Hand-over after the visit to the national postal operator's engineering office.

They are renewing the tray lifts in their indoor sorting centres and will tender for a closed-loop stepper motor with a holding brake. The loads hang on belts, so a tray must stay put when the power goes. The framework covers 3,000 motors a year.

**What it must do**
- Hold 16 N·m at standstill, and turn at up to 1,000 rpm on the light return stroke, where 1.5 N·m is enough.
- Work with their drives: three phases, 325 V DC bus, 6 A rms, 300 full steps a turn, feedback of 1,000 lines a turn.
- Hold 16 N·m without power, released by 24 V DC. The shaft may give at most 1° in all when the brake takes over.
- Carry 450 N radially, 20 mm from the flange face, and 150 N axially. Bearings last 20,000 h.

**What it must fit**
- Machine plates for 110 mm square motors: 85 mm locating bore, four M8 holes on a 127 mm circle (older lifts) or a 132 mm circle (newer ones).
- Pulleys with a 19 mm bore and a 6 mm keyway, held by an M6 screw in the shaft's end. The shaft ends 40 mm from the flange face.
- Their control harness, with a nine-pole M17 plug.
- Room: 270 mm behind the flange face and 90 mm above the shaft's axis, without mating plugs and loose cable.
- At most 12 kg, since one fitter lifts it into place.

**Where it works**
- Paper dust, 0 to 40 °C, IP40, always bolted to a metal plate.

**What the tender adds**
- Depot electricians must be able to change the power cable without opening the motor.
- The cable withstands a 100 N pull.
- All metal that can be touched is earthed, with under 0.1 ohm to the earth wire.

**Design reasoning**

**What a hanging tray asks for**

The hard case is standstill: 16 N·m from the winding, then the same 16 N·m from the brake when the power fails. At 1,000 rpm the load is light. The plate fixes the frame: an M8 washer of 16 mm on the 132 mm circle reaches 66/√2 + 8 = 54.7 mm from the centre lines, just inside 55. Slots 9 mm wide serve both bolt circles.

**Finding the torque inside 110 mm**

| Choice | Taken | Alternative | Why it loses |
|---|---|---|---|
| Drive | direct | smaller motor with a 3:1 gear | 1,000 rpm out needs 3,000 rpm in. With 50 rotor teeth that is 2.5 kHz in the iron instead of 833 Hz, and gear play lies between brake and tray |
| Body | stator stack is the outside | stack in a tube with a 3 mm wall | Behind the slots at the flat sides, 6.7 mm of iron would shrink to 3.7; each 8 mm pole needs 4 to carry half its flux |
| Rotor | three magnets, six packs | one magnet between two long packs | The same ring feeds all the teeth with 1.5 mWb instead of 4.5 |
| Brake | two discs, four faces | one disc, body widened to 95 mm | 2 × 0.35 × 35 mm × 510 N = 12.5 N·m |

From the front come shield, 120 mm stack, rear shield, brake, encoder and cover. The cover ends at 237 mm and its screw heads at 242.

**Teeth, packs and winding**

Fifty rotor teeth and three phases give 360/(50 × 6) = 1.2° a step, or 300 a turn. The rotor is 66 mm across, with a 0.15 mm gap. Each pack has 35 sheets of 0.5 mm. The keying tab stands a quarter pitch off a tooth, so a sheet turned over lies half a pitch on: one die makes both north and south packs.

Twelve poles carry 32 turns of 1.12 mm wire each. A phase has 4 × 32 turns of 0.286 m, which is 0.65 ohm, so the loss is 3 × 6² × 0.65 = 70 W cold. Peak excitation is 32 × 6 × √2 = 270 ampere-turns a pole. I estimate 16.9 N·m of holding torque when warm, and about 2 N·m at 1,000 rpm. Both need a bench test.

**Holding with the power off**

Six springs of 85 N press the armature on two lining discs with a mean radius of 30.5 mm: 4 × 0.35 × 30.5 × 510 = 21.8 N·m. At a friction of 0.28 that falls to 17.4. Sleeves and shims set a 0.2 mm gap, and thinner shims reset it after wear.

The discs have 0.06 mm of play on the square hub, which lets the shaft rock about 0.4°. Under heavy load the armature and middle plate also take up 0.24 mm at the sleeves, 38 mm out: another 0.4°. The shaft's own twist at 16 N·m adds about 0.1°.

**Shaft and bearings**

Two 6204 bearings stand 136 mm apart, and the pulley load acts 35 mm ahead of the front one.

- Front bearing: 450 × 171/136 = 566 N. With a 12.7 kN rating, (12,700/566)³ million turns is over 100,000 h at 1,000 rpm.
- Rear bearing: 0.56 × 116 + 2.3 × 150 = 410 N. For 20,000 h it may carry 1,195 N, which leaves room for the wave washer's push.
- Bending at the front bearing: 450 × 35 = 15.8 N·m, or 20 MPa on 20 mm.
- The weakest section in torsion is the 15 mm brake seat, where the keyway leaves a 12 mm circle: 16 × 16,000/(π × 12³) = 47 MPa.
- Output key: 16 N·m at 9.5 mm is 1,680 N on 2.5 × 24 mm, or 28 MPa.
- Fatigue: tripled for notches, the shaft's bending is ±60 MPa and its torsion, which comes and goes, ±71. Stainless 303 bears about 240 and 140.

The rear bearing is fixed and takes the axial load; the front one floats under a wave washer. Spigots on both shields enter the stator's bore with 0.03 mm of play, to centre the rotor.

**Keeping lining dust and paper dust off the encoder**

The encoder has its own room behind the brake, with a lip seal on the shaft and foam round its socket. The 0.5 mm code disc runs in a 1.8 mm fork, so 0.65 mm each side takes the shaft's end play and brake shimming.

Eight signal and brake wires go to the M17 connector. The 8 mm power cable ends under a terminal housing, in a two-piece clamp, three splices and an earth lug. The earth core is the longest, so it is strained last. Welds in the corner notches join the stator sheets electrically, and a toothed washer joins the lug to bare metal.

**Pieces and how they are made**

| Pieces | Material | Process and what it asks |
|---|---|---|
| Front and rear shield, rear cover | aluminium A380 | die-cast with draft, 0.5 mm stock on turned faces; painted before turning, which leaves the joints bare |
| Stator and rotor sheets (240, 210) | electrical steel M400-50A | progressive dies, for 720,000 and 630,000 a year |
| Shaft, rear spacer, brake sleeves | stainless 303 | turned; non-magnetic, so the shaft does not bridge the magnets |
| Brake body; armature and two plates | mild steel S235 | turned and milled; laser-cut and ground |
| Friction discs | bakelite | pressed, faced, broached |
| Brake hub | steel C45 | square bar, turned, flats ground |
| Brake springs | spring steel | coiled |
| Brake housing | aluminium 6063-T6 | extruded with its screw channels; painted before it is cut and tapped |
| End insulators, terminal housing, cable saddle and clamp | PA6-GF30 V0 | moulded |
| Encoder base and cap, connector base | PA6-GF30 | moulded |
| Encoder hub; board | aluminium 6061-T6; FR4 | turned; etched |
| Slot liners and wedges | PET, aramid-faced | cut from hot-formed profile |
| Gaskets | NBR, foam | die-cut |

The brake housing holds 0.17 litres of metal: 0.46 kg in aluminium, 1.3 kg in steel. Steel would use up most of the mass margin.

Bearings, seals, rings, magnets, optical module, connectors and screws are bought.

**Building it, and changing a cable**

1. Stack and weld the stator, then wind it.
2. Bond the rotor, grind it, and only then magnetise it, so that no swarf clings.
3. Fit the rear shield, rotor and front shield; close with four M6 × 150 screws.
4. Build and test the brake as a unit, then screw it on.
5. Fit encoder, housing, connector and cover.
6. Clamp, splice and earth the power cable last.

Two screws free the terminal housing, so a cable change leaves the motor closed.

**Check against the brief**

The model that follows still lacks the buffered supply and the cable terminals called for below; its release waits for both, and for the brake's tolerances.

| Target | Verdict |
|---|---|
| 16 N·m holding | to be tested; estimate 16.9, a thin margin |
| 1.5 N·m at 1,000 rpm | to be tested; estimate 2 |
| Drive, 300 steps, 1,000 lines | met for three phases, 1.2° a step and a 1,000-line code disc; insulation at 325 V to be tested |
| Brake 16 N·m, released by 24 V | to be tested; 17.4 to 21.8 by friction |
| Brake gives at most 1° | about 0.9° with the brake closed, at the drawn plays. Sleeve notches 0.07 mm wider use up the rest, so the tolerances of notches, sleeves and hub have to be worked out before release; missed if the winding loses its current before the springs close |
| 450 N, 150 N, 20,000 h | met by calculation for strength and fatigue; grease life to be tested |
| Plate, pulley, harness | met: 85 mm pilot, slots for both circles; 19 mm shaft ending at 40 mm, 6 mm key, M6 thread; nine-pole M17. The harness's pin order must still be asked of the buyer |
| 270 mm; 90 mm | met: 242; 79 |
| 12 kg | met, 10.6 |
| IP40 | to be tested |
| 40 °C on a plate | to be tested; parts near the encoder estimated at 91 °C, plugs rated 105 |
| Cable change | met for access; missed for repeated changes, as each cuts the winding's leads shorter at the splices. How many they allow is to be tested. Terminals that can be undone must replace the splices; their place beside the earth screw, the wires' way to them and the size of the terminal housing have to be worked out |
| 100 N cable pull | to be tested |
| Earth under 0.1 ohm | to be tested, painted housing, cover and the connector on its plastic base included. Paint in the joints could cut these off from the earth wire, so rear shield, housing and cover meet on bare faces, and toothed washers under the connector's screws bite through its paint |
| 3,000 a year | not costed; dies and moulds are chosen for it |

Weak spots: in free air the case could pass the plugs' 105 °C, so the metal plate is a condition of use. With a hot coil and 10% under voltage, the estimated release pull is 550 N across a worn gap of 0.35 mm, against 510 N of springs; the gap must be checked in service. After the 24 V goes, the springs need an estimated 50 ms to close; the drive must carry the tray that long, or it drops by more than the 1° allowed. A buffered supply must therefore feed drive and winding until the springs have closed, while the brake's 24 V is cut at once. Its size, and the drop that a fault in the drive itself would still allow, have to be worked out.

design.py (build123d, millimetres) builds the pieces and their assembly, and ends with product, the parts list, where each made piece names the folder of its shop programs. Its other words: bodies: what moves as one, the first standing still; joins: how the copies of a body hold; joints: a tree, each at 0 in the pose drawn; after: joints that move first; flexible: thin and springy; stops: copies that meet at the end of a range; springs: their two ends; cables: drawn only; order: each copy with the way it comes from, and how far; show: about six seconds of the product at work; in_place: wound, tied or threaded where it sits; yearly: how many are made in a year; spec: the ratings, loads, sizes and flows of such a product; drives: what moves each axis; tools: tool points with their payload. Part 1 of 3:

FILE: design.py
"""Three-phase closed-loop stepper motor, 110 mm frame, 16 N m, with spring brake and 1000-line encoder.

Pieces are drawn as seen from the rear: z runs along the shaft away from the flange, y is up.
"""
from math import cos, radians, sin, sqrt, tan

from build123d import *


# ---- Frame
FRAME = 110
FRONT_L, STACK_L, REAR_L, HOUSING_L, COVER_T = 21, 120, 19, 67, 10
STACK_END = FRONT_L + STACK_L
MOTOR_L = STACK_END + REAR_L
HOUSING_END = MOTOR_L + HOUSING_L
ARM_W, NOTCH_R, EDGE_R, REAR_EDGE_R = 68, 12, 3, 7  # the body's cross section
MARK_X, MARK_W, MARK_DEPTH = -16, 1, 0.4  # a notch in each stator sheet shows its side, and runs along the top as a fine line
STOCK = 0.5  # on cast faces that are machined
DRAFT, CORE_DRAFT = 1, 2.5
LEAD_IN, EDGE_BREAK, ROOT_R = 0.5, 0.3, 0.5

# ---- Flange
FLANGE_T, FLANGE_R = 10, 8
PILOT_D, PILOT_H = 85, 3
MOUNT_W, MOUNT_PCD_IN, MOUNT_PCD_OUT = 9, 127, 132  # slots for M8
BOLT_LAND_D, EAR_SINK, EAR_RIM = 16.5, 1, 1.3  # a flat land for an ISO 7089 washer; beside it the flange's back is sunk
POCKETS, POCKET_ID, POCKET_OD, POCKET_R, RIB_W = 6, 53.5, 80, 2, 3.4
POCKET_FLOOR, WEB_ANGLE = 6.5, 15  # the web behind the pockets is a cone
TIE_PCD, TIE_ANGLE, TIE_HOLE, TIE_SINK_D, TIE_SINK = 112, 30, 6.6, 11, 6.5
HOUSING_SCREW_ANGLE = 90 - TIE_ANGLE

# ---- Inside of the shields
CAVITY_D, BAY_SPAN, BAY_W = 100.6, 103, 40  # room for the end turns, and bays that thin the flats
FRONT_FLOOR, FRONT_MOAT_ID, FRONT_MOAT_FLOOR, TIE_BOSS_D = 9.5, 85, 3.5, 15
REAR_FLOOR, REAR_DISH_D, REAR_DISH_FLOOR = 16.5, 90, 19
SPIGOT_H, SPIGOT_PLAY = 2, 0.03  # enters the stator's bore
SPIGOT_RELIEF = 0.5  # the rear spigot's turned root lies behind the joint face, clear of the stator's teeth
HUB_CORE_ID, HUB_CORE_OD, HUB_CORE_DRAFT, EAR_CORE_D = 53, 62, 2, 7.5
BEARING_ID, BEARING_OD, BEARING_W, BEARING_RACE = 20, 47, 14, 28.6  # 6204
SEAT_D = BEARING_OD + 0.01  # H7
FRONT_BEARING_Z, REAR_BEARING_Z = FRONT_L + 1 - BEARING_W, STACK_END + 3
BORE_RING_T, BORE_GROOVE_D, BORE_GROOVE_W = 1.75, 49.5, 1.85  # DIN 472, 47 mm
SEAL_W, SEAL_FIT = 7, 0.2  # DIN 3760, 20 x 47 x 7, with its press allowance
FRONT_RING_Z = SEAL_W - PILOT_H
BEARING_SHIM_T = 0.5  # picked from 0 to 1 for the measured stack, which is built to within a sheet of its height
WAVE_H = FRONT_BEARING_Z - FRONT_RING_Z - BORE_RING_T - BEARING_SHIM_T
LIP_D = 41  # shoulder of the rear bearing, and pilot of the brake
REGISTER_D, REGISTER_H, REGISTER_PLAY = 100, 4, 0.1  # locates the brake housing and the rear cover
ORING_ID, ORING_CORD, ORING_ROOT, ORING_GROOVE_W = 97, 1.5, 97.6, 2
BOSS_W, BRAKE_BOSS_Z, REAR_WEB_Z, REAR_WEB_T = 8, 13, 13, 4
EARTH_X, EARTH_Z, EARTH_BOSS_Y, EARTH_BOSS_Z = 4.1, 13.4, 46.5, 10.2  # the earth screw stands on the bare pad under the terminal housing
LUG_T, LUG_REACH, LUG_BARREL_D, LUG_BARREL_L, LOCK_WASHER_T = 0.8, 6, 3.2, 5, 0.5
LEAD_X, LEAD_Z, LEAD_HOLE = -4.2, 12.8, 6
BUSH_WALL, BUSH_LIP, BUSH_FIT, LEAD_BUSH_L, BRAKE_BUSH_L = 0.8, 0.8, 0.15, 6, 9.5  # rubber bushes where wires pass through metal

# ---- Magnetic circuit
# Three magnets of 1.5 mWb and 270 ampere-turns a pole (6 A rms) hold 16.9 N m when warm
SHEET_T = 0.5
STATOR_SHEETS = round(STACK_L / SHEET_T)
ROTOR_D, AIR_GAP = 66, 0.15
BORE_D = ROTOR_D + 2 * AIR_GAP
TEETH, TOOTH_SHARE = 50, 0.4
TOOTH_PITCH = 360 / TEETH
TOOTH_ANGLE = TOOTH_SHARE * TOOTH_PITCH
ROTOR_TOOTH_H, STATOR_TOOTH_H, TOOTH_ROOT_R = 1.8, 1.6, 0.5
POLES, POLE_W, SHOE_BACK, SHOE_W = 12, 8, 36, 12
SLOT_BOTTOM, SLOT_FLAT, SLOT_R, SLOT_BOTTOM_R = 47.8, 8.4, 0.8, 2
POLE_PITCH = 360 / POLES
POLE_ANGLES = [POLE_PITCH * (k + 0.5) for k in range(POLES)]
POLE_TEETH = [(4, 6.9), (3, TOOTH_PITCH)]  # count and pitch, on the poles in turn
STACKS, SECTION_SHEETS, MAGNET_D, MAGNET_T = 3, 35, 60, 3  # a stack is a magnet between two packs of sheets
SECTION_L = SECTION_SHEETS * SHEET_T  # a pack is built to this height, +0/-0.5 as bonded: a sheet is left out where it would stand higher
ROTOR_L = STACKS * (2 * SECTION_L + MAGNET_T)
ROTOR_Z = FRONT_L + (STACK_L - ROTOR_L) / 2
SECTION_Z = [ROTOR_Z + k * SECTION_L + (k + 1) // 2 * MAGNET_T for k in range(2 * STACKS)]
MAGNET_Z = [z + SECTION_L for z in SECTION_Z[::2]]
POLARITY = "NSSNNS"  # of the packs from the front: the middle magnet is magnetised the other way, and each south pack is turned over
PACK_HOLES, PACK_HOLE_D, PACK_PCD = 6, 8, 38  # the stacking fixture's pins keep a pack's teeth in line while it is pressed and baked
REAR_SPACER_L = 4.5  # pressed on until the packs are tight; it stays clear of the bearing

# ---- Winding
LINER_T, LINER_LIP, WEDGE_T, WEDGE_R = 0.5, 3.5, 0.5, 1
CUFF = 3  # liners and wedges stand out of the stack, for 3.5 mm of creepage
LINER_L = STACK_L + 2 * CUFF
INSULATOR_D, INSULATOR_H, INSULATOR_WALL, INSULATOR_PLAY, GUARD_W, ARM_R = 99.5, 9.5, 1.2, 0.05, 13, 1
ARM_H, INSULATOR_DRAFT = CUFF + ARM_R, 0.7
COIL_BUILD = 4.3  # 32 turns of 1.12 wire in four layers, wound tight on the liner: 0.65 ohm a phase, 70 W at 6 A
COIL_IN, COIL_OUT = SHOE_BACK + LINER_T + WEDGE_T, SLOT_BOTTOM - LINER_T
END_TURN_Z = STACK_END + ARM_H + COIL_BUILD

# ---- Brake: 6 springs x 85 N x 4 faces x 0.35 x 30.5 mm = 22 N m, and 17 N m at a friction of 0.28
# At 130 C and 10% under voltage the coil's 480 ampere-turns pull 550 N across a worn gap of 0.35; thinner shims then reset the gap
BRAKE_Z = MOTOR_L + REGISTER_H
BRAKE_D, BRAKE_BORE, BRAKE_L, BRAKE_PILOT_H, PILOT_PLAY = 86, 34, 21, 2.5, 0.04
BRAKE_COIL_ID, BRAKE_COIL_OD, BRAKE_FLOOR, BRAKE_LEAD_D, BRAKE_LEAD_Z = 50, 66, 4.5, 5, 7.5
BRAKE_PCD, BRAKE_SCREWS, SLEEVE_ANGLE, SLEEVE_THREAD_L, SPRINGS, SPRING_ANGLE = 76, 3, 105, 14, 6, 15
FIXING_PCD, FIXING_ANGLE, FIXING_NOTCH = 78, 45, 8  # the closed brake is screwed on through notches in its body and plates
BRAKE_GAP, ARMATURE_T, DISC_T, MIDDLE_PLATE_T, END_PLATE_T, MIDDLE_BORE = 0.2, 3.8, 4, 1.8, 3.8, 52  # plates of 4 and 2, ground on both faces
SPRING_WIRE, SPRING_OD, SPRING_COILS, SPRING_FREE, SPRING_POCKET_D, SPRING_POCKET = 1.2, 6.5, 7, 18.4, 7, 14
SPRING_FITTED = SPRING_POCKET + BRAKE_GAP
SLEEVE_SEAT_D, SLEEVE_ID, SLEEVE_NOTCH, BODY_SEAT, PLATE_SEAT, SHIM_T = 7, 4.3, 7.2, 3, 1.5, 0.3
SLEEVE_OD = SLEEVE_SEAT_D - PILOT_PLAY
DISC_D, DISC_LAND_D, DISC_RELIEF, DISC_STOCK, DISC_HOLE_R = 68, 54, 0.3, 0.3, 3
HUB_AF, HUB_D, HUB_L, HUB_PLAY = 25.8, 32, 18, 0.06  # ground flats in broached holes: 0.4 degrees of backlash
ARMATURE_Z = BRAKE_Z + BRAKE_L + BRAKE_GAP
DISC_Z = [ARMATURE_Z + ARMATURE_T + k * (DISC_T + MIDDLE_PLATE_T) for k in range(2)]
END_PLATE_Z = DISC_Z[1] + DISC_T
SLEEVE_Z = BRAKE_Z + BRAKE_L - BODY_SEAT + SHIM_T
SLEEVE_L = END_PLATE_Z + PLATE_SEAT - SLEEVE_Z
HUB_Z = END_PLATE_Z + LEAD_IN - HUB_L
INLINE_R, INLINE_ANGLE, INLINE_T, INLINE_W, INLINE_H, INLINE_DEPTH, INLINE_GRIP = 35.5, 72, 6, 8, 12, 7, 4  # the coil's plug and socket

# ---- Encoder
ENCODER_Z = END_PLATE_Z + END_PLATE_T
ENCODER_D, ENCODER_T, ENCODER_WALL, ENCODER_HOLE = 60, 2, 1.5, 16
BASE_PILOT_H, BASE_PILOT_PLAY = 1.5, 0.1  # centres the base in the end plate's bore
DUST_SEAL_D, DUST_SEAL_W = 21, 3  # G 15 x 21 x 3
EAR_D, WASHER_T = 9, 0.5
BASE_EARS, CAP_EARS = (135, 315), (15, 195)
MODULE_SEAT, MODULE_H, MODULE_W, MODULE_IN, MODULE_OUT, MODULE_EAR_T = 6, 10, 12, 8.5, 20, 2
MODULE_SCREWS = [(-8.5, -17), (8.5, -17)]
MODULE_PINS, PIN_PITCH, PIN_ROW = 4, 2.54, -17
POST_D, POST_HOLE = 5, 1.7  # pilot for a 2.2 tapping screw
POSTS = [(-14, 15), (14, 15)]  # beside the socket, and clear of the key for the set screw
BOARD_D, BOARD_T, BOARD_HOLE, MODULE_PIN_HOLE, SOCKET_PIN_HOLE, DRIVER_HOLE = 52, 1.6, 2.4, 1, 0.8, 4.5
BOARD_Z = ENCODER_Z + MODULE_SEAT + MODULE_H
SOCKET_COLUMNS, SOCKET_PITCH, SOCKET_Y, SOCKET_L, SOCKET_W, SOCKET_H, SOCKET_WALL, PLUG_GRIP = 3, 2, 15, 8.6, 6.4, 6.4, 0.8, 3  # Molex Milli-Grid
FOAM_T, FOAM_FITTED, FOAM_RIM, CAP_WINDOW_PLAY = 4, 2.8, 5, 0.4  # seals the socket in the cap's roof
CAP_H = MODULE_SEAT + MODULE_H + BOARD_T + FOAM_FITTED + ENCODER_WALL - ENCODER_T
CODE_D, CODE_BORE, CODE_T, CODE_EDGE, CODE_GAP = 25.4, 11, 0.5, 0.1, 1.8  # the fork's gap takes the shaft's end play and the brake's shims
CODE_HUB_D, CODE_HUB_L, CODE_PILOT_H, SET_SCREW_Z = 15, 6.7, 1.5, 3.2
CODE_Z = ENCODER_Z + MODULE_SEAT + (MODULE_H - CODE_T) / 2
CODE_HUB_Z = CODE_Z - CODE_HUB_L

# ---- Shaft
SHAFT_D, SHAFT_OUT, SHOULDER_OUT, SHOULDER_BREAK = 19, 40, 5, 0.1  # a hub stops on the square shoulder, 2 ahead of the pilot
KEY_ANGLE = 157
KEY_FIT = 0.03  # P9 keyways grip their keys
KEY_W, KEY_L, KEY_SEAT, KEY_SETBACK = 6, 30, 3.5, 0.5  # DIN 6885 A
CENTRE_THREAD, CENTRE_DRILL, CENTRE_THREAD_L, CENTRE_DRILL_L, CENTRE_CONE = 6, 5, 16, 21, 6.6  # DIN 332 D
JOURNAL_D = BEARING_ID + 0.01  # k5
SPACER_BORE, SPACER_D, SPACER_GRIP, BOND_PLAY, COLLAR_D = 25, 36, 0.04, 0.04, 28
ROTOR_SEAT_D = SPACER_BORE + SPACER_GRIP
PACK_BORE, COLLAR_Z = ROTOR_SEAT_D + BOND_PLAY, FRONT_BEARING_Z + BEARING_W
TAB_W, TAB_DEPTH, TAB_PLAY, TAB_CLEAR, TAB_R = 4, 2, 0.02, 0.2, 0.3  # the keyway that clocks the rotor's packs
HUB_SEAT_D, HUB_KEY_W, HUB_KEY_L, HUB_KEY_SEAT, HUB_KEYWAY = 15, 5, 16, 3, 2.3  # DIN 6885 A
TAIL_D, TAIL_L, TAIL_FLAT, TAIL_CONE, SLIP = 8, 9, 0.5, 3, 0.02
BEARING_GROOVE = (REAR_BEARING_Z + BEARING_W, 19, 1.3)  # start, diameter, width: DIN 471, 20 mm
HUB_GROOVE = (HUB_Z + HUB_L, 14.3, 1.1)  # DIN 471, 15 mm
SHAFT_END = CODE_HUB_Z + TAIL_L
HUB_KEY_Z = HUB_Z + (HUB_L - HUB_KEY_L) / 2
KEYWAYS = [(SHAFT_D / 2 - KEY_SEAT, KEY_W - KEY_FIT, -SHAFT_OUT - KEY_W, KEY_SETBACK + KEY_L - SHAFT_OUT),  # floor, width, from, to
           (ROTOR_SEAT_D / 2 - TAB_DEPTH, TAB_W, FRONT_L - TAB_W, REAR_BEARING_Z + TAB_W),
           (HUB_SEAT_D / 2 - HUB_KEY_SEAT, HUB_KEY_W - KEY_FIT, HUB_KEY_Z, HUB_KEY_Z + HUB_KEY_L)]

# ---- Brake housing and what stands on top
HOUSING_ARM_W, HOUSING_NOTCH_R, HOUSING_EDGE_R = 72, 5, 0.8
FLAT_GROOVES, FLAT_GROOVE_W, FLAT_GROOVE_DEPTH = (22, 27, 32), 3.4, 1.5
NOTCH_GROOVES, NOTCH_GROOVE_W, NOTCH_GROOVE_DEPTH, GROOVE_R = (43, 47.5, 52), 2.9, 1.2, 1
HOUSING_BORE, HOUSING_HOLE, HOUSING_SEAT_L, COVER_WALL, COVER_LIP_ID = 99, 5.8, 5, 2.5, 94  # the screw channels stay as extruded: ISO 273 coarse
RIM_CORE_X, RIM_CORE_Y, RIM_CORE_W = 17.5, 51.7, 3
BOX_Z, BOX_L, BOX_W, BOX_TOP_W, BOX_H, BOX_FOOT = 155, 28, 37, 22, 13.2, 2.5
BOX_WALL, BOX_LEDGE, BOX_NOTCH_W, BOX_SCREW_X = 1.8, 3, 6.4, 13.5
GASKET_T, GASKET_FITTED, MAT_T, MAT_FITTED = 0.5, 0.4, 1, 0.8  # under the connector, and under the terminal housing
CABLE_D, CABLE_H, GROMMET_W, GROMMET_LIP, GROMMET_BITE = 8, 5.4, 10.8, 0.7, 0.4
CLAMP_W, CLAMP_L, CLAMP_SCREW_X, CLAMP_EAR, CLAMP_BRIDGE, CLAMP_BRIDGE_W = 20.8, 6.2, 7.4, 4.2, 6, 8.8
PASSAGE_W, PASSAGE_H, CLAMP_RIB_H, CLAMP_RIB_W = 8.6, 7, 0.4, 1.2  # the closed clamp flattens the jacket to 7, and to 6.2 at its ribs
CLAMP_Z = BOX_Z - BOX_L / 2 + BOX_WALL + GROMMET_LIP + CLAMP_L / 2
SPLICE_D, SPLICE_L, SPLICE_MOUTH, SPLICE_Z = 4.1, 8, 2, 158.6
SPLICES = [(2.4, 7), (-2.4, 9.8), (-7.2, 7)]  # beside the middle, and above the body's top
BASE_Z, BASE_W, BASE_H, BASE_R = 195, 27, 9.7, 3
BASE_WALL, BASE_BOSS_D, BASE_TUBE_ID, BASE_HOLE, BASE_TUBE_L = 2, 7, 12.6, 16, 4
CONNECTOR_W, CONNECTOR_T, CONNECTOR_HOLES, CONNECTOR_D, CONNECTOR_NECK_D = 26, 2.2, 19.8, 17, 14  # M17 x 1 flange socket
CONNECTOR_H, CONNECTOR_NECK_H, CONNECTOR_TAIL, CONNECTOR_R, CONNECTOR_WASHER_T = 13.2, 4.6, 6, 2.5, 0.4
CONNECTOR_SEAT = BASE_H + 2 * GASKET_FITTED
PLUG_D, PLUG_L = 20, 48
M3_CLEAR, M4_CLEAR, M5_CLEAR = 3.4, 4.5, 5.5

FOOT = (Align.CENTER, Align.CENTER, Align.MIN)
HANG = (Align.CENTER, Align.CENTER, Align.MAX)


# ---------------------------------------------------------------- Outlines: lists of (x, y) or (x, y, corner radius)
def slope(angle):
    return tan(radians(angle))


def polar(r, angle):
    return r * cos(radians(angle)), r * sin(radians(angle))


def circle_of(pcd, count, start):
    return [polar(pcd / 2, start + 360 * k / count) for k in range(count)]


def turned_by(corners, angle):
    c, s = polar(1, angle)
    return [(x * c - y * s, x * s + y * c, *r) for x, y, *r in corners]


def mirrored_at(corners, angle):
    """The corners mirrored about the line at that angle, in reverse order."""
    return turned_by([(x, -y, *r) for x, y, *r in reversed(corners)], 2 * angle)


def rounded_path(corners):
    """Each corner as its point, or as the start, middle and end of the arc that rounds it."""
    path = []
    for before, corner, after in zip([corners[-1], *corners], corners, [*corners[1:], corners[0]]):
        p = Vector(*corner[:2])
        if len(corner) == 2:
            path.append([p])
            continue
        a, b = ((Vector(*q[:2]) - p).normalized() for q in (before, after))
        half, r = a.get_angle(b) / 2, corner[2]
        path.append([p + a * r / slope(half), p + (a + b).normalized() * (r / sin(radians(half)) - r), p + b * r / slope(half)])
    return path


def shape_of(corners, plane=Plane.XY):
    path, edges = rounded_path(corners), []
    for here, following in zip(path, [*path[1:], path[0]]):
        if len(here) == 3:
            edges.append(Edge.make_three_point_arc(*here))
        if (here[-1] - following[0]).length > 1e-6:
            edges.append(Edge.make_line(here[-1], following[0]))
    face = Face(Wire(edges))
    return plane * (face if face.normal_at().Z > 0 else -face)


def section(corners):
    """A half section (radius, z) to revolve about z."""
    return shape_of(corners, Plane.XZ)


def level(z):
    return Plane.XY.offset(z)


def cross_corners(arm, notch_r, edge_r, flat_grooves=(), notch_grooves=()):
    """The body's section: a square with notched corners, and cooling grooves if any."""
    a, b = FRAME / 2, arm / 2
    eighth = []
    for at in flat_grooves:
        lo, hi, floor = at - FLAT_GROOVE_W / 2, at + FLAT_GROOVE_W / 2, a - FLAT_GROOVE_DEPTH
        eighth += [(a, lo, 0.4), (floor, lo, GROOVE_R), (floor, hi, GROOVE_R), (a, hi, 0.4)]
    eighth.append((a, b, edge_r))
    for at in reversed(notch_grooves):
        lo, hi, floor = at - NOTCH_GROOVE_W / 2, at + NOTCH_GROOVE_W / 2, b - NOTCH_GROOVE_DEPTH
        eighth += [(hi, b), (hi, floor, GROOVE_R), (lo, floor, GROOVE_R), (lo, b)]
    quarter = [*eighth, (b, b, notch_r), *mirrored_at(eighth, 45)]
    return [c for k in range(4) for c in turned_by(quarter, 90 * k)]


def stator_corners():
    """The body's section with the marking notch in its top."""
    outline, top = cross_corners(ARM_W, NOTCH_R, EDGE_R), FRAME / 2
    mark = [(MARK_X + MARK_W / 2, top, 0.25), (MARK_X, top - MARK_DEPTH, 0.25), (MARK_X - MARK_W / 2, top, 0.25)]
    return [*outline[:3], *mark, *outline[3:]]


def ear_holes():
    """One place in each of the body's eight ears."""
    return [*circle_of(TIE_PCD, 4, TIE_ANGLE), *circle_of(TIE_PCD, 4, HOUSING_SCREW_ANGLE)]


def housing_corners():
    return cross_corners(HOUSING_ARM_W, HOUSING_NOTCH_R, HOUSING_EDGE_R, FLAT_GROOVES, NOTCH_GROOVES)


def tooth_angles(pole):
    count, pitch = POLE_TEETH[pole % 2]
    return [pitch * (k - (count - 1) / 2) for k in range(count)]


def slot_corners(pole):
    """The winding slot after that pole, with its opening into the bore."""
    def side(k):
        u, tip = polar(BORE_D / 2, tooth_angles(k)[-1] + TOOTH_ANGLE / 2)
        back = max(tip, SHOE_W / 2)
        return [(u - 1.5, tip - 1.5 * (back - tip) / (SHOE_BACK - u), 0.3), (SHOE_BACK, back, 0.3), *slot_side(0)]
    return turned_by([*side(pole), *mirrored_at(side(pole + 1), POLE_PITCH / 2)], POLE_ANGLES[pole])


def slot_side(inset):
    """The corners that follow a pole's flank and the slot's bottom at that distance."""
    v, u, r = POLE_W / 2 + inset, SLOT_BOTTOM - inset, SLOT_R - inset
    return [(SHOE_BACK + inset, v, r), (u, v, r), (u, SLOT_FLAT - inset * slope(POLE_PITCH / 4), SLOT_BOTTOM_R - inset)]


def tooth_gap(r, pitch, depth, angle):
    """The gap between two teeth on radius r; depth is positive outward."""
    u, v = polar(r, (pitch - TOOTH_ANGLE) / 2)
    over, narrow = (-1 if depth > 0 else 1), 0.12
    side = [(u + over, -v - narrow, 0.3), (r + depth, -v + narrow * abs(r + depth - u), TOOTH_ROOT_R)]
    return turned_by([*side, *mirrored_at(side, 0)], angle)


def stator_gaps():
    return [tooth_gap(BORE_D / 2, POLE_TEETH[k % 2][1], STATOR_TOOTH_H, at + tooth + POLE_TEETH[k % 2][1] / 2)
            for k, at in enumerate(POLE_ANGLES) for tooth in tooth_angles(k)[:-1]]


def rotor_gaps():
    """A quarter pitch off the tab, so that a sheet that is turned over stands half a pitch on."""
    return [tooth_gap(ROTOR_D / 2, TOOTH_PITCH, -ROTOR_TOOTH_H, TOOTH_PITCH * (k + 0.25)) for k in range(TEETH)]


def sectors(inner_d, outer_d, rib, corner_r, z):
    """Six curved pockets between ribs, two of which stand upright."""
    with BuildSketch(level(z)) as pockets:
        Circle(outer_d / 2)
        Circle(inner_d / 2, mode=Mode.SUBTRACT)
        with PolarLocations(outer_d / 4, POCKETS, 90):
            Rectangle(outer_d / 2 + 2, rib, mode=Mode.SUBTRACT)
        fillet(pockets.vertices(), corner_r)
    return pockets.sketch


def core(sketch, depth, draft, floor_r):
    """What a drafted core with a rounded tip leaves free; a negative depth runs toward -z."""
    with BuildPart() as room:
        for face in sketch.faces():
            extrude(face if face.normal_at().Z * depth > 0 else -face, abs(depth), taper=draft)
        fillet(room.edges().group_by(Axis.Z)[-1 if depth > 0 else 0], floor_r)
    return room.part


def raised(d, z, high):
    """Half section of a round boss as cast on the face at z: with stock, draft and a root radius."""
    r, inward = d / 2 + STOCK, -0.4 if high > 0 else 0.4
    root = r + slope(CORE_DRAFT) * abs(high)
    return [(0, z + high), (r, z + high), (root, z, 0.8), (root + 1, z), (root + 1, z + inward), (0, z + inward)]


def cavity_outline(z, bays):
    with BuildSketch(level(z)) as outline:
        Circle(CAVITY_D / 2)
        with Locations(*[Rot(0, 0, angle) * Pos(BAY_SPAN / 4, 0) for angle in bays]):
            Rectangle(BAY_SPAN / 2, BAY_W)
        fillet([v for v in outline.vertices() if min(abs(v.X), abs(v.Y)) > 1], 2)
    return outline.sketch


# ---------------------------------------------------------------- End shields
def pocket_cores(nose):
    """What the six pockets leave free, down to the conical web."""
    with BuildPart() as room:
        for face in sectors(POCKET_ID, POCKET_OD, RIB_W, POCKET_R, nose).faces():
            extrude(face, FRONT_FLOOR - nose, taper=3)
        revolve(section([(PILOT_D / 2, nose), (PILOT_D / 2, POCKET_FLOOR - slope(WEB_ANGLE) * (PILOT_D - POCKET_ID) / 2),
                         (POCKET_ID / 2 - 1, POCKET_FLOOR + slope(WEB_ANGLE)), (POCKET_ID / 2 - 1, nose)]), Axis.Z, mode=Mode.INTERSECT)
        fillet([edge for edge in room.edges() if edge.bounding_box().min.Z > nose + 1], 1)
    return room.part


def front_casting():
    """The front shield as it leaves the die, which parts at the flange's face."""
    face, back, nose, hub = -STOCK, FRONT_L + STOCK, -PILOT_H - STOCK, FRONT_L + SPIGOT_H + STOCK
    spigot, bore, k = BORE_D / 2 + STOCK, BEARING_OD / 2 - STOCK, slope(CORE_DRAFT)
    with BuildPart() as casting:
        with BuildSketch(level(face)):
            RectangleRounded(FRAME, FRAME, FLANGE_R)
        extrude(amount=FLANGE_T - face, taper=DRAFT)
        extrude(shape_of(cross_corners(ARM_W, NOTCH_R, EDGE_R), level(face)), back - face, dir=(0, 0, 1), taper=DRAFT)
        add(core(cavity_outline(back, (0, 90, 180, 270)), FRONT_MOAT_FLOOR - back, HUB_CORE_DRAFT, 1), mode=Mode.SUBTRACT)
        # Bearing hub and web; the floor rises over the heads of the tie screws
        lean = slope(4) * (FRONT_FLOOR - FRONT_MOAT_FLOOR)
        root, rim = spigot + k * (hub - FRONT_FLOOR), FRONT_MOAT_ID / 2
        revolve(section([(0, 0), (rim + 2, 0), (rim + 2, FRONT_MOAT_FLOOR), (rim + lean, FRONT_MOAT_FLOOR, 1),
                         (rim, FRONT_FLOOR - slope(WEB_ANGLE) * (rim - root), 1), (root, FRONT_FLOOR, 1), (spigot, hub), (0, hub)]), Axis.Z)
        with BuildSketch(level(FRONT_MOAT_FLOOR)):
            with Locations(*circle_of(TIE_PCD, 4, TIE_ANGLE)):
                Circle(TIE_BOSS_D / 2 + lean)
            Circle(BAY_SPAN / 2, mode=Mode.INTERSECT)
        extrude(amount=FRONT_FLOOR - FRONT_MOAT_FLOOR, taper=4)
        # Pilot, bore and pockets
        revolve(section(raised(PILOT_D, face, -PILOT_H)), Axis.Z)
        revolve(section([(0, nose), (bore, nose), (bore - k * (FRONT_FLOOR - nose), FRONT_FLOOR), (bore, hub), (0, hub)]), Axis.Z, mode=Mode.SUBTRACT)
        add(core(sectors(HUB_CORE_ID, HUB_CORE_OD, 3, 1.8, hub), FRONT_FLOOR - hub, HUB_CORE_DRAFT, 0.8), mode=Mode.SUBTRACT)
        add(pocket_cores(nose), mode=Mode.SUBTRACT)
        # Mounting slots, narrowest at the face
        with BuildSketch(level(FLANGE_T)):
            with PolarLocations((MOUNT_PCD_IN + MOUNT_PCD_OUT) / 4, 4, 45):
                SlotCenterToCenter((MOUNT_PCD_OUT - MOUNT_PCD_IN) / 2, MOUNT_W + 2 * k * (FLANGE_T - face))
        extrude(amount=face - FLANGE_T, taper=CORE_DRAFT, mode=Mode.SUBTRACT)
        with BuildSketch(level(FLANGE_T)):
            with PolarLocations((ARM_W / 2 + NOTCH_R) * sqrt(2), 4, 45):
                Circle(NOTCH_R)
            RectangleRounded(FRAME - 2 * EAR_RIM, FRAME - 2 * EAR_RIM, FLANGE_R - EAR_RIM, mode=Mode.INTERSECT)
            with PolarLocations((MOUNT_PCD_IN + MOUNT_PCD_OUT) / 4, 4, 45):
                SlotCenterToCenter((MOUNT_PCD_OUT - MOUNT_PCD_IN) / 2, BOLT_LAND_D, mode=Mode.SUBTRACT)
        extrude(amount=-EAR_SINK, taper=2 * CORE_DRAFT, mode=Mode.SUBTRACT)
        # The four ears without a screw are cored out from the inside
        with BuildSketch(level(back)) as ears:
            with PolarLocations(0, 4), Locations(Pos(*polar(TIE_PCD / 2, HOUSING_SCREW_ANGLE)) * Pos(0, -EAR_CORE_D / 2)):
                SlotCenterToCenter(EAR_CORE_D, EAR_CORE_D, rotation=90)
        add(core(ears.sketch, FRONT_MOAT_FLOOR - back, HUB_CORE_DRAFT, 1), mode=Mode.SUBTRACT)
        # Cored holes for the tie screws
        with Locations(*[(*at, face) for at in circle_of(TIE_PCD, 4, TIE_ANGLE)]):
            Cone(TIE_SINK_D / 2, TIE_SINK_D / 2 - k * (TIE_SINK - face), TIE_SINK - face, align=FOOT, mode=Mode.SUBTRACT)
            with Locations((0, 0, TIE_SINK - face)):
                Cone(TIE_HOLE / 2, TIE_HOLE / 2 + slope(2) * (back - TIE_SINK), back - TIE_SINK, align=FOOT, mode=Mode.SUBTRACT)
    return casting.part


def make_front_shield():
    c, far, hub = LEAD_IN, FRAME, FRONT_L + SPIGOT_H
    pilot, spigot, seat, groove = PILOT_D / 2, (BORE_D - SPIGOT_PLAY) / 2, SEAT_D / 2, BORE_GROOVE_D / 2
    with BuildPart() as shield:
        add(front_casting())
        # Machined: flange face, pilot and one bore for seal and bearing with its ring groove; joint face and spigot
        revolve(section([(seat + c, -PILOT_H), (pilot - 0.3, -PILOT_H), (pilot, 0.3 - PILOT_H), (pilot, 0), (far, 0),
                         (far, FRONT_L), (spigot, FRONT_L), (spigot, hub - c), (spigot - c, hub), (seat + c, hub), (seat, hub - c),
                         (seat, FRONT_RING_Z + BORE_GROOVE_W), (groove, FRONT_RING_Z + BORE_GROOVE_W), (groove, FRONT_RING_Z),
                         (seat, FRONT_RING_Z), (seat, c - PILOT_H)]), Axis.Z, mode=Mode.INTERSECT)
    return shield.part


def fixing_spots():
    return circle_of(FIXING_PCD, BRAKE_SCREWS, FIXING_ANGLE)


def pad_holes():
    """Places (x, z) on the rear shield's top: the M3 threads of the terminal housing and of the cable clamp."""
    return [(side * x, z - STACK_END) for x, z in ((BOX_SCREW_X, BOX_Z), (CLAMP_SCREW_X, CLAMP_Z)) for side in (-1, 1)]


def rear_casting():
    """The rear shield as it leaves the die, which parts at the face toward the stator."""
    face, back, hub, end = -STOCK, REAR_L + STOCK, -SPIGOT_H - STOCK, REAR_L + REGISTER_H + STOCK
    spigot, bore, lip = BORE_D / 2 + STOCK, BEARING_OD / 2 - STOCK, LIP_D / 2 - STOCK
    shoulder = REAR_BEARING_Z + BEARING_W - STACK_END - STOCK
    with BuildPart() as casting:
        extrude(shape_of(cross_corners(ARM_W, NOTCH_R, REAR_EDGE_R), level(face)), back - face, dir=(0, 0, 1), taper=DRAFT)
        # Pad for the terminal housing, and the register for the brake housing
        with BuildSketch(level(face)):
            with Locations((0, FRAME / 2 - 1)):
                Rectangle(BOX_W + STOCK, 3.6)
        extrude(amount=back - face, taper=DRAFT)
        revolve(section(raised(REGISTER_D, back, REGISTER_H)), Axis.Z)
        add(core(cavity_outline(face, (0, 180, 270)), REAR_FLOOR - face, CORE_DRAFT, 1), mode=Mode.SUBTRACT)
        revolve(section([(0, REAR_FLOOR), (REAR_DISH_D / 2, REAR_FLOOR), (REAR_DISH_D / 2 - 1, REAR_DISH_FLOOR, 1), (0, REAR_DISH_FLOOR)]), Axis.Z, mode=Mode.SUBTRACT)
        # Bearing hub, three ribs that take the brake's screws, and a boss under the earth screw
        root = spigot + slope(2) * (REAR_DISH_FLOOR - hub)
        revolve(section([(0, hub), (spigot, hub), (root, REAR_DISH_FLOOR, 1), (root + 2, REAR_DISH_FLOOR), (root + 2, back), (0, back)]), Axis.Z)
        with BuildSketch(level(BRAKE_BOSS_Z)):
            with PolarLocations(FIXING_PCD / 2 - 1, BRAKE_SCREWS, FIXING_ANGLE):
                SlotCenterToCenter(BOSS_W, BOSS_W)
        extrude(amount=REAR_DISH_FLOOR + 0.3 - BRAKE_BOSS_Z, taper=-4)
        with BuildSketch(level(EARTH_BOSS_Z)):
            with Locations((EARTH_X, EARTH_BOSS_Y)):
                RectangleRounded(BOSS_W - 1, 6, 1.5, align=(Align.CENTER, Align.MIN))
        extrude(amount=REAR_FLOOR + 0.5 - EARTH_BOSS_Z, taper=-CORE_DRAFT)
        revolve(section([(0, hub), (bore, hub), (bore - slope(1.5) * (shoulder - hub), shoulder, 0.8), (lip - 0.4, shoulder), (lip, end), (0, end)]), Axis.Z, mode=Mode.SUBTRACT)
        for start, floor in ((hub, REAR_WEB_Z), (end, REAR_WEB_Z + REAR_WEB_T)):
            add(core(sectors(HUB_CORE_ID, HUB_CORE_OD, 3, 1.8, start), floor - start, HUB_CORE_DRAFT, 0.8), mode=Mode.SUBTRACT)
        # Cored leads for the threads in the eight ears
        for angle, d in ((TIE_ANGLE, 4.6), (HOUSING_SCREW_ANGLE, 3.8)):
            with Locations(*[(*at, face) for at in circle_of(TIE_PCD, 4, angle)]):
                Cone(d / 2, d / 2 - slope(1.5) * (back - face), back - face, align=FOOT, mode=Mode.SUBTRACT)
        with Locations(*[(*at, end) for at in fixing_spots()]):
            Cone(3 / 2 - slope(CORE_DRAFT) * (end - BRAKE_BOSS_Z - 3), 3 / 2, end - BRAKE_BOSS_Z - 3, align=HANG, mode=Mode.SUBTRACT)
    return casting.part


def register_corners(z, way):
    """A register with its O-ring groove, rising from the face at z along way (1 or -1)."""
    r, root, land = (REGISTER_D - REGISTER_PLAY) / 2, ORING_ROOT / 2, (REGISTER_H - ORING_GROOVE_W) / 2
    return [(x, z + way * h) for x, h in [(r, 0), (r, land), (root, land), (root, REGISTER_H - land), (r, REGISTER_H - land),
                                          (r, REGISTER_H - 0.4), (r - 0.4, REGISTER_H)]]


def make_rear_shield():
    c, far, end = LEAD_IN, FRAME, REAR_L + REGISTER_H
    spigot, seat, groove, lip = (BORE_D - SPIGOT_PLAY) / 2, SEAT_D / 2, BORE_GROOVE_D / 2, LIP_D / 2
    start = REAR_BEARING_Z - STACK_END
    with BuildPart() as shield:
        add(rear_casting())
        # Turned: both joint faces, spigot with its relief, register, bearing seat with its ring groove
        revolve(section([(seat + c, -SPIGOT_H), (spigot - c, -SPIGOT_H), (spigot, c - SPIGOT_H),
                         (spigot, SPIGOT_RELIEF), (spigot + 2, SPIGOT_RELIEF), (spigot + 2, 0), (far, 0), (far, REAR_L),
                         *register_corners(REAR_L, 1), (lip + c, end), (lip, end - c), (lip, start + BEARING_W), (seat, start + BEARING_W),
                         (seat, start), (groove, start), (groove, start - BORE_GROOVE_W), (seat, start - BORE_GROOVE_W),
                         (seat, c - SPIGOT_H)]), Axis.Z, mode=Mode.INTERSECT)
        # Tapped: M6 tie screws, M5 housing screws, M4 for the brake
        with BuildSketch(level(end)):
            with Locations(*circle_of(TIE_PCD, 4, TIE_ANGLE)):
                Circle(6 / 2)
            with Locations(*circle_of(TIE_PCD, 4, HOUSING_SCREW_ANGLE)):
                Circle(5 / 2)
            with Locations(*fixing_spots()):
                Circle(4 / 2)
        extrude(amount=-end, mode=Mode.SUBTRACT)
        # Top, milled bare after painting: seat of the terminal housing, hole for the leads, M4 for the earth, four M3
        top = Plane((0, FRAME / 2, 0), (1, 0, 0), (0, -1, 0))
        with BuildSketch(top):
            Rectangle(FRAME, FRAME)
        extrude(amount=-2, mode=Mode.SUBTRACT)
        with BuildSketch(top):
            with Locations((LEAD_X, LEAD_Z)):
                Circle(LEAD_HOLE / 2)
            with Locations((EARTH_X, EARTH_Z)):
                Circle(4 / 2)
            with Locations(*pad_holes()):
                Circle(3 / 2)
        extrude(amount=9.5, mode=Mode.SUBTRACT)
    return shield.part


# ---------------------------------------------------------------- Stator
def make_stator_sheet():
    """Electrical steel M400-50A, annealed and insulated on both faces as sold."""
    with BuildPart() as sheet:
        with BuildSketch():
            add(shape_of(stator_corners()))
            Circle(BORE_D / 2, mode=Mode.SUBTRACT)
            add([shape_of(slot_corners(k)) for k in range(POLES)], mode=Mode.SUBTRACT)
            add([shape_of(gap) for gap in stator_gaps()], mode=Mode.SUBTRACT)
            with Locations(*ear_holes()):  # four for the tie screws, four for the pins of the stacking fixture
                Circle(TIE_HOLE / 2, mode=Mode.SUBTRACT)
        extrude(amount=SHEET_T, dir=(0, 0, 1))
    return sheet.part


def liner_corners():
    def line(inset):
        side = [(SHOE_BACK + inset, POLE_W / 2 + LINER_LIP), *slot_side(inset)]
        return [*side, *mirrored_at(side, POLE_PITCH / 2)]
    return line(0) + line(LINER_T)[::-1]


def make_slot_liner():
    """A trough of aramid-faced polyester (NMN, 155 C) between the iron and two coils"""
    with BuildPart() as liner:
        extrude(shape_of(liner_corners()), LINER_L, dir=(0, 0, 1))
    return liner.part


def wedge_corners():
    def side(u, r):
        start = (u, POLE_W / 2 + SLOT_R + 0.05)
        return [start, (u, u * slope(POLE_PITCH / 2), r), *mirrored_at([start], POLE_PITCH / 2)]
    return side(COIL_IN - WEDGE_T, WEDGE_R) + side(COIL_IN, WEDGE_R + WEDGE_T)[::-1]


def make_slot_wedge():
    """Closes a slot's opening under the coils, lapping the liner's lips"""
    with BuildPart() as wedge:
        extrude(shape_of(wedge_corners()), LINER_L, dir=(0, 0, 1))
    return wedge.part


def make_end_insulator():
    """Lies on the stack's end with a hollow arm between each two liners' cuffs, and carries the end turns between two walls"""
    r, half, guard, wall = INSULATOR_D / 2, POLE_W / 2 - INSULATOR_PLAY, SHOE_BACK - INSULATOR_PLAY, INSULATOR_WALL
    lean = slope(INSULATOR_DRAFT) * INSULATOR_H

    def arm(wide, high, corner_r, u):
        return shape_of([(-wide, 0), (wide, 0), (wide, high, corner_r), (-wide, high, corner_r)], Plane.YZ.offset(u))
    with BuildPart() as pole:
        extrude(arm(half, ARM_H, ARM_R, guard - wall / 2), r - guard, dir=(1, 0, 0))
        with BuildSketch():
            with Locations((guard - wall / 2, 0)):
                Rectangle(wall, GUARD_W)
        extrude(amount=INSULATOR_H, taper=INSULATOR_DRAFT)
        extrude(arm(half - wall, ARM_H - wall, ROOT_R, guard), r - wall - 0.2 - guard, dir=(1, 0, 0), mode=Mode.SUBTRACT)
    with BuildPart() as insulator:
        revolve(section([(r - wall + INSULATOR_PLAY, 0), (r, 0), (r - lean, INSULATOR_H), (r - wall + INSULATOR_PLAY + lean, INSULATOR_H)]), Axis.Z)
        with PolarLocations(0, POLES):
            add(pole.part)
    return insulator.part


def make_coil():
    """Needle-wound tight on the liners round one pole, which lies along x; its turns are drawn as one body"""
    w, length = POLE_W + 2 * LINER_T, STACK_L + 2 * ARM_H
    with BuildPart() as coil:
        with BuildSketch(Plane.YZ.offset(COIL_IN)):
            RectangleRounded(w + 2 * COIL_BUILD, length + 2 * COIL_BUILD, ARM_R + COIL_BUILD)
            RectangleRounded(w, length, ARM_R, mode=Mode.SUBTRACT)
        extrude(amount=COIL_OUT - COIL_IN)
        chamfer(coil.edges().filter_by(Plane.YZ), 0.5)
    return coil.part


# ---------------------------------------------------------------- Rotor
def pack_holes():
    return circle_of(PACK_PCD, PACK_HOLES, 180 / PACK_HOLES)


def make_rotor_sheet():
    """Electrical steel M400-50A, annealed and insulated on both faces as sold."""
    with BuildPart() as sheet:
        with BuildSketch():
            Circle(ROTOR_D / 2)
            add([shape_of(gap) for gap in rotor_gaps()], mode=Mode.SUBTRACT)
            Circle(PACK_BORE / 2, mode=Mode.SUBTRACT)
            with Locations(*pack_holes()):
                Circle(PACK_HOLE_D / 2, mode=Mode.SUBTRACT)
            with Locations((ROTOR_SEAT_D / 2 + TAB_CLEAR, 0)):
                RectangleRounded(2 * TAB_DEPTH, TAB_W - TAB_PLAY, TAB_R)
        extrude(amount=SHEET_T, dir=(0, 0, 1))
    return sheet.part


def shaft_corners():
    """The shaft's outline (radius, z) from its output end, without the ring grooves."""
    c = LEAD_IN
    out, journal, collar, seat = SHAFT_D / 2, JOURNAL_D / 2, COLLAR_D / 2, ROTOR_SEAT_D / 2
    hub, tail = (HUB_SEAT_D - SLIP) / 2, (TAIL_D - SLIP) / 2
    return [(out - c, -SHAFT_OUT), (out, c - SHAFT_OUT), (out, -SHOULDER_OUT), (journal - SHOULDER_BREAK, -SHOULDER_OUT),
            (journal, 3 * SHOULDER_BREAK - SHOULDER_OUT), (journal, COLLAR_Z), (collar - EDGE_BREAK, COLLAR_Z), (collar, COLLAR_Z + EDGE_BREAK),
            (collar, ROTOR_Z), (seat, ROTOR_Z), (seat, REAR_BEARING_Z - c), (seat - EDGE_BREAK, REAR_BEARING_Z), (journal, REAR_BEARING_Z),
            (journal, HUB_Z - c), (journal - c, HUB_Z), (hub, HUB_Z), (hub, CODE_HUB_Z - c), (hub - c, CODE_HUB_Z),
            (tail, CODE_HUB_Z), (tail, SHAFT_END - c), (tail - c, SHAFT_END)]


def make_shaft():
    """Non-magnetic stainless steel."""
    with BuildPart() as shaft:
        revolve(section([(0, -SHAFT_OUT), *shaft_corners(), (0, SHAFT_END)]), Axis.Z)
        for z, d, w in (BEARING_GROOVE, HUB_GROOVE):
            revolve(section([(d / 2, z), (d, z), (d, z + w), (d / 2, z + w)]), Axis.Z, mode=Mode.SUBTRACT)
        # Tapped centre hole
        thread, drill = CENTRE_THREAD / 2, CENTRE_DRILL / 2
        revolve(section([(r, z - SHAFT_OUT) for r, z in [(0, 0), (CENTRE_CONE / 2, 0), (thread, (CENTRE_CONE / 2 - thread) / slope(30)), (thread, CENTRE_THREAD_L), (drill, CENTRE_THREAD_L),
                                                         (drill, CENTRE_DRILL_L), (0, CENTRE_DRILL_L + drill * slope(20))]]), Axis.Z, mode=Mode.SUBTRACT)
        revolve(section([(0, SHAFT_END), (TAIL_CONE / 2, SHAFT_END), (0, SHAFT_END - TAIL_CONE / 2 / slope(30))]), Axis.Z, mode=Mode.SUBTRACT)  # grinding centre
        # Output keyway, open at the end; keyway of the rotor sheets; keyway of the brake hub
        for floor, w, z0, z1 in KEYWAYS:
            with BuildSketch(Plane.YZ.offset(floor)):
                with Locations((0, (z0 + z1) / 2)):
                    SlotOverall(z1 - z0, w, rotation=90)
            extrude(amount=w, mode=Mode.SUBTRACT)
        # Flat for the encoder's set screw
        with Locations((TAIL_D / 2 - TAIL_FLAT, 0, CODE_HUB_Z + 0.5)):
            Box(TAIL_D, TAIL_D, TAIL_L, align=(Align.MIN, Align.CENTER, Align.MIN), mode=Mode.SUBTRACT)
    return shaft.part


def ring(outer, inner, length, edge=0):
    with BuildPart() as part:
        with BuildSketch():
            Circle(outer / 2)
            Circle(inner / 2, mode=Mode.SUBTRACT)
        extrude(amount=length)
        if edge:
            chamfer(part.edges().filter_by(GeomType.CIRCLE), edge)
    return part.part


def make_rear_spacer():
    """Non-magnetic; pressed on the shaft with 4 kN, it keeps packs and magnets tight against the collar"""
    return ring(SPACER_D, SPACER_BORE, REAR_SPACER_L, EDGE_BREAK)


# ---------------------------------------------------------------- Brake
def sleeve_spots():
    return circle_of(BRAKE_PCD, BRAKE_SCREWS, SLEEVE_ANGLE)


def spring_spots():
    return circle_of(BRAKE_PCD, SPRINGS, SPRING_ANGLE)


FIXING_NOTCHES = [(FIXING_PCD, FIXING_NOTCH, FIXING_ANGLE + 360 * k / BRAKE_SCREWS) for k in range(BRAKE_SCREWS)]  # circle, width, angle
SLEEVE_NOTCHES = [(BRAKE_PCD, SLEEVE_NOTCH, SLEEVE_ANGLE + 360 * k / BRAKE_SCREWS) for k in range(BRAKE_SCREWS)]


def rim_notches(notches, z=0):
    with BuildSketch(level(z)) as slots:
        for pcd, w, angle in notches:
            with Locations(Rot(0, 0, angle) * Pos((pcd + w) / 2, 0)):
                SlotCenterToCenter(w, w)
    return slots.sketch


def make_brake_body():
    c, r, bore, pilot = LEAD_IN, BRAKE_D / 2, BRAKE_BORE / 2, (LIP_D - PILOT_PLAY) / 2
    with BuildPart() as body:
        revolve(section([(bore, -BRAKE_PILOT_H), (pilot - c, -BRAKE_PILOT_H), (pilot, c - BRAKE_PILOT_H), (pilot, 0), (r - c, 0), (r, c),
                         (r, BRAKE_L - c), (r - c, BRAKE_L), (bore + c, BRAKE_L), (bore, BRAKE_L - c)]), Axis.Z)
        revolve(section([(BRAKE_COIL_ID / 2, BRAKE_FLOOR), (BRAKE_COIL_OD / 2, BRAKE_FLOOR), (BRAKE_COIL_OD / 2, BRAKE_L), (BRAKE_COIL_ID / 2, BRAKE_L)]),
                Axis.Z, mode=Mode.SUBTRACT)
        extrude(rim_notches(FIXING_NOTCHES, BRAKE_FLOOR), BRAKE_L, mode=Mode.SUBTRACT)
        with Locations((0, 0, BRAKE_L)):
            with Locations(*spring_spots()):
                Hole(SPRING_POCKET_D / 2, SPRING_POCKET)
            with Locations(*fixing_spots()):
                Hole(M4_CLEAR / 2)
            with Locations(*sleeve_spots()):  # seats of the sleeves, tapped M4
                CounterBoreHole(3.3 / 2, SLEEVE_SEAT_D / 2, BODY_SEAT)
                Hole(4 / 2, SLEEVE_THREAD_L)
                Cone(SLEEVE_SEAT_D / 2, SLEEVE_SEAT_D / 2 + EDGE_BREAK, EDGE_BREAK, align=HANG, mode=Mode.SUBTRACT)
        with BuildSketch(Plane((0, r, BRAKE_LEAD_Z), (1, 0, 0), (0, -1, 0))):
            Circle(BRAKE_LEAD_D / 2)
        extrude(amount=r - BRAKE_COIL_OD / 2 + 1, mode=Mode.SUBTRACT)
    return body.part


def brake_plate(bore, thickness, notches):
    with BuildPart() as plate:
        with BuildSketch():
            Circle(BRAKE_D / 2)
            Circle(bore / 2, mode=Mode.SUBTRACT)
        extrude(amount=thickness)
        extrude(rim_notches(notches), thickness, mode=Mode.SUBTRACT)
    return plate.part


def make_armature():
    return brake_plate(BRAKE_BORE, ARMATURE_T, FIXING_NOTCHES + SLEEVE_NOTCHES)


def make_middle_plate():
    """Stands between the two discs; the sleeves keep it from turning."""
    return brake_plate(MIDDLE_BORE, MIDDLE_PLATE_T, FIXING_NOTCHES + SLEEVE_NOTCHES)


def make_end_plate():
    """Located by the sleeves; its bore centres the encoder."""
    with BuildPart() as plate:
        add(brake_plate(BRAKE_BORE, END_PLATE_T, FIXING_NOTCHES))
        with Locations(*sleeve_spots()):
            Hole(M4_CLEAR / 2)
            Hole(SLEEVE_SEAT_D / 2, PLATE_SEAT)
            Cone(SLEEVE_SEAT_D / 2 + EDGE_BREAK, SLEEVE_SEAT_D / 2, EDGE_BREAK, align=FOOT, mode=Mode.SUBTRACT)
        with Locations(*ear_spots(BASE_EARS + CAP_EARS)):
            Hole(3 / 2)  # M3 for the encoder
    return plate.part


def disc_pressing():
    """Resin-bonded lining as it leaves the mould, with stock on its lands and in its square hole."""
    r, land, hole = DISC_D / 2, DISC_LAND_D / 2, HUB_AF - 2 * DISC_STOCK
    side = [(0, DISC_RELIEF), (land - DISC_RELIEF, DISC_RELIEF), (land + DISC_STOCK, -DISC_STOCK), (r - 0.1, -DISC_STOCK)]
    with BuildPart() as disc:
        revolve(section([*side, (r, DISC_T / 2), *[(x, DISC_T - z) for x, z in reversed(side)]]), Axis.Z)
        with BuildSketch():
            RectangleRounded(hole, hole, DISC_HOLE_R)
        extrude(amount=DISC_T, mode=Mode.SUBTRACT)
    return disc.part


def make_friction_disc():
    """Faced on both sides; the broached square hole slides on the hub."""
    with BuildPart() as disc:
        add(disc_pressing())
        Cylinder(DISC_D, DISC_T, align=FOOT, mode=Mode.INTERSECT)
        with BuildSketch():
            RectangleRounded(HUB_AF + HUB_PLAY, HUB_AF + HUB_PLAY, DISC_HOLE_R)
        extrude(amount=DISC_T, mode=Mode.SUBTRACT)
    return disc.part

def make_brake_hub():
    """Its P9 keyway grips the key, as the shaft's does."""
    with BuildPart() as hub:
        add(ring(HUB_D, HUB_SEAT_D, HUB_L, LEAD_IN))
        Box(HUB_AF, HUB_AF, HUB_L, align=FOOT, mode=Mode.INTERSECT)
        Box(HUB_SEAT_D / 2 + HUB_KEYWAY, HUB_KEY_W - KEY_FIT, HUB_L, align=(Align.MIN, Align.CENTER, Align.MIN), mode=Mode.SUBTRACT)
    return hub.part


def make_brake_sleeve():
    return ring(SLEEVE_OD, SLEEVE_ID, SLEEVE_L, EDGE_BREAK)


def make_brake_spring():
    return ring(SPRING_OD, SPRING_OD - 2 * SPRING_WIRE, SPRING_FITTED)


# ---------------------------------------------------------------- Encoder
def ear_spots(ears):
    return [polar(BRAKE_PCD / 2, angle) for angle in ears]


def eared_disc(inner_d, ears):
    with BuildSketch() as plate:
        Circle(ENCODER_D / 2)
        with Locations(*[Rot(0, 0, angle) * Pos(BRAKE_PCD / 2 - EAR_D / 2 - 1, 0) for angle in ears]):
            SlotCenterToCenter(EAR_D + 2, EAR_D)
        Circle(inner_d / 2, mode=Mode.SUBTRACT)
        with Locations(*ear_spots(ears)):
            Circle(M3_CLEAR / 2, mode=Mode.SUBTRACT)
    return plate.sketch


def make_encoder_base():
    """The wall between brake and encoder: pilots in the end plate, and carries the dust seal, the optical module and the board."""
    w, rim, top = ENCODER_WALL, ENCODER_D / 2 - ENCODER_WALL - 0.15, MODULE_SEAT + MODULE_H
    pilot, seat, nose, floor = (BRAKE_BORE - BASE_PILOT_PLAY) / 2, DUST_SEAL_D / 2, -BASE_PILOT_H, DUST_SEAL_W - BASE_PILOT_H
    with BuildPart() as base:
        extrude(eared_disc(DUST_SEAL_D + w, BASE_EARS + CAP_EARS), ENCODER_T)
        revolve(section([(pilot - w, 0), (pilot - w + 0.1, nose), (pilot - LEAD_IN, nose), (pilot, nose + LEAD_IN), (pilot, 0)]), Axis.Z)
        revolve(section([(ENCODER_HOLE / 2, floor), (seat, floor), (seat, nose + EDGE_BREAK), (seat + EDGE_BREAK, nose), (seat + w, nose),
                         (seat + w + 0.1, 0), (seat + w + 0.1, ENCODER_T), (seat + w - 0.5, floor + w), (ENCODER_HOLE / 2, floor + w)]), Axis.Z)
        revolve(section([(rim - 1.2, ENCODER_T), (rim, ENCODER_T), (rim, ENCODER_T + 1), (rim - 0.3, ENCODER_T + 1.5), (rim - 1.2, ENCODER_T + 1.5)]), Axis.Z)
        for spots, h, depth in ((MODULE_SCREWS, MODULE_SEAT, 5.2), (POSTS, top, 6)):
            with Locations(*spots):
                Cone(POST_D / 2 + slope(DRAFT) * h, POST_D / 2, h, align=FOOT)
                with Locations((0, 0, h)):
                    Cone(POST_HOLE / 2 - 0.05, POST_HOLE / 2, depth, align=HANG, mode=Mode.SUBTRACT)
        fillet([edge for edge in base.edges().filter_by(GeomType.CIRCLE).filter_by_position(Axis.Z, ENCODER_T, ENCODER_T)
                if edge.is_closed and (POST_D / 2 < edge.radius < POST_D or rim - 2 < edge.radius < rim - 1)], ROOT_R)
        with Locations(*POSTS):
            Cone(1.5, 1.3, top - 7.5, align=FOOT, mode=Mode.SUBTRACT)
    return base.part


def socket_corners(grown):
    x, y = SOCKET_L / 2 + grown, SOCKET_W / 2 + grown
    return [(u * x, SOCKET_Y + v * y, 0.5) for u, v in ((1, 1), (-1, 1), (-1, -1), (1, -1))]


def make_encoder_cap():
    """Closes the encoder over the base's rim; the socket stands through its roof, in a foam gasket."""
    r, w, lean = ENCODER_D / 2, ENCODER_WALL, slope(DRAFT) * CAP_H
    with BuildPart() as cap:
        extrude(eared_disc(ENCODER_D - 1, CAP_EARS), ENCODER_T)
        revolve(section([(r - w, 0), (r, 0), (r, ENCODER_T), (r - lean, CAP_H, 1 + w), (0, CAP_H), (0, CAP_H - w), (r - w - lean, CAP_H - w, 1)]), Axis.Z)
        extrude(shape_of(socket_corners(CAP_WINDOW_PLAY), level(CAP_H)), w, dir=(0, 0, -1), mode=Mode.SUBTRACT)
    return cap.part


def make_socket_gasket():
    with BuildPart() as gasket:
        with BuildSketch():
            add(shape_of(socket_corners(FOAM_RIM)))
            add(shape_of(socket_corners(0)), mode=Mode.SUBTRACT)
        extrude(amount=FOAM_T, dir=(0, 0, 1))
    return gasket.part


def make_encoder_hub():
    c, r, pilot, bore, top = EDGE_BREAK, CODE_HUB_D / 2, (CODE_BORE - PILOT_PLAY) / 2, TAIL_D / 2, CODE_HUB_L + CODE_PILOT_H
    with BuildPart() as hub:
        revolve(section([(bore, c), (bore + c, 0), (r - c, 0), (r, c), (r, CODE_HUB_L), (pilot, CODE_HUB_L), (pilot, top - c), (pilot - c, top), (bore, top)]), Axis.Z)
        with BuildSketch(Plane.YZ):
            with Locations((0, SET_SCREW_Z)):
                Circle(3 / 2)  # M3
        extrude(amount=r, mode=Mode.SUBTRACT)
    return hub.part


def in_a_row(count, pitch, y):
    return [(pitch * (k - (count - 1) / 2), y) for k in range(count)]


def socket_pins():
    return [p for side in (-1, 1) for p in in_a_row(SOCKET_COLUMNS, SOCKET_PITCH, SOCKET_Y + side * SOCKET_PITCH / 2)]


def make_encoder_board():
    with BuildPart() as board:
        with BuildSketch():
            Circle(BOARD_D / 2)
            for spots, d in ((POSTS, BOARD_HOLE), (MODULE_SCREWS, DRIVER_HOLE), (in_a_row(MODULE_PINS, PIN_PITCH, PIN_ROW), MODULE_PIN_HOLE),
                             (socket_pins(), SOCKET_PIN_HOLE)):
                with Locations(*spots):
                    Circle(d / 2, mode=Mode.SUBTRACT)
        extrude(amount=BOARD_T)
    return board.part


# ---------------------------------------------------------------- Housings
def make_brake_housing():
    """Cut from a painted, grooved extrusion with eight screw channels; its ends and threads are bare."""
    seat, c = REGISTER_D / 2, LEAD_IN
    with BuildPart() as housing:
        with BuildSketch():
            add(shape_of(housing_corners()))
            Circle(HOUSING_BORE / 2, mode=Mode.SUBTRACT)
            with Locations(*ear_holes()):
                Circle(HOUSING_HOLE / 2, mode=Mode.SUBTRACT)
        extrude(amount=HOUSING_L, dir=(0, 0, 1))
        for z, way in ((0, 1), (HOUSING_L, -1)):  # seats for the registers, with a lead-in for the O-rings
            revolve(section([(r, z + way * h) for r, h in [(0, 0), (seat + c, 0), (seat, 2 * c), (seat, HOUSING_SEAT_L), (0, HOUSING_SEAT_L)]]),
                    Axis.Z, mode=Mode.SUBTRACT)
        with BuildSketch(Plane((0, FRAME / 2, BASE_Z - MOTOR_L), (1, 0, 0), (0, -1, 0))):
            Circle(BASE_HOLE / 2)
            with GridLocations(CONNECTOR_HOLES, CONNECTOR_HOLES, 2, 2):
                Circle(3 / 2)  # M3
        extrude(amount=9, mode=Mode.SUBTRACT)
    return housing.part


def cover_pockets(z, grown=0):
    """Core out the four ears without a screw, and the rim beside each ear"""
    with BuildSketch(level(z)) as pockets:
        with Locations(*circle_of(TIE_PCD, 4, TIE_ANGLE)):
            Circle(EAR_CORE_D / 2 + grown)
        with PolarLocations(RIM_CORE_Y, 4), GridLocations(0, 2 * RIM_CORE_X, 1, 2):
            SlotCenterToCenter(2 * RIM_CORE_W, RIM_CORE_W + 2 * grown, rotation=90)
    return pockets.sketch
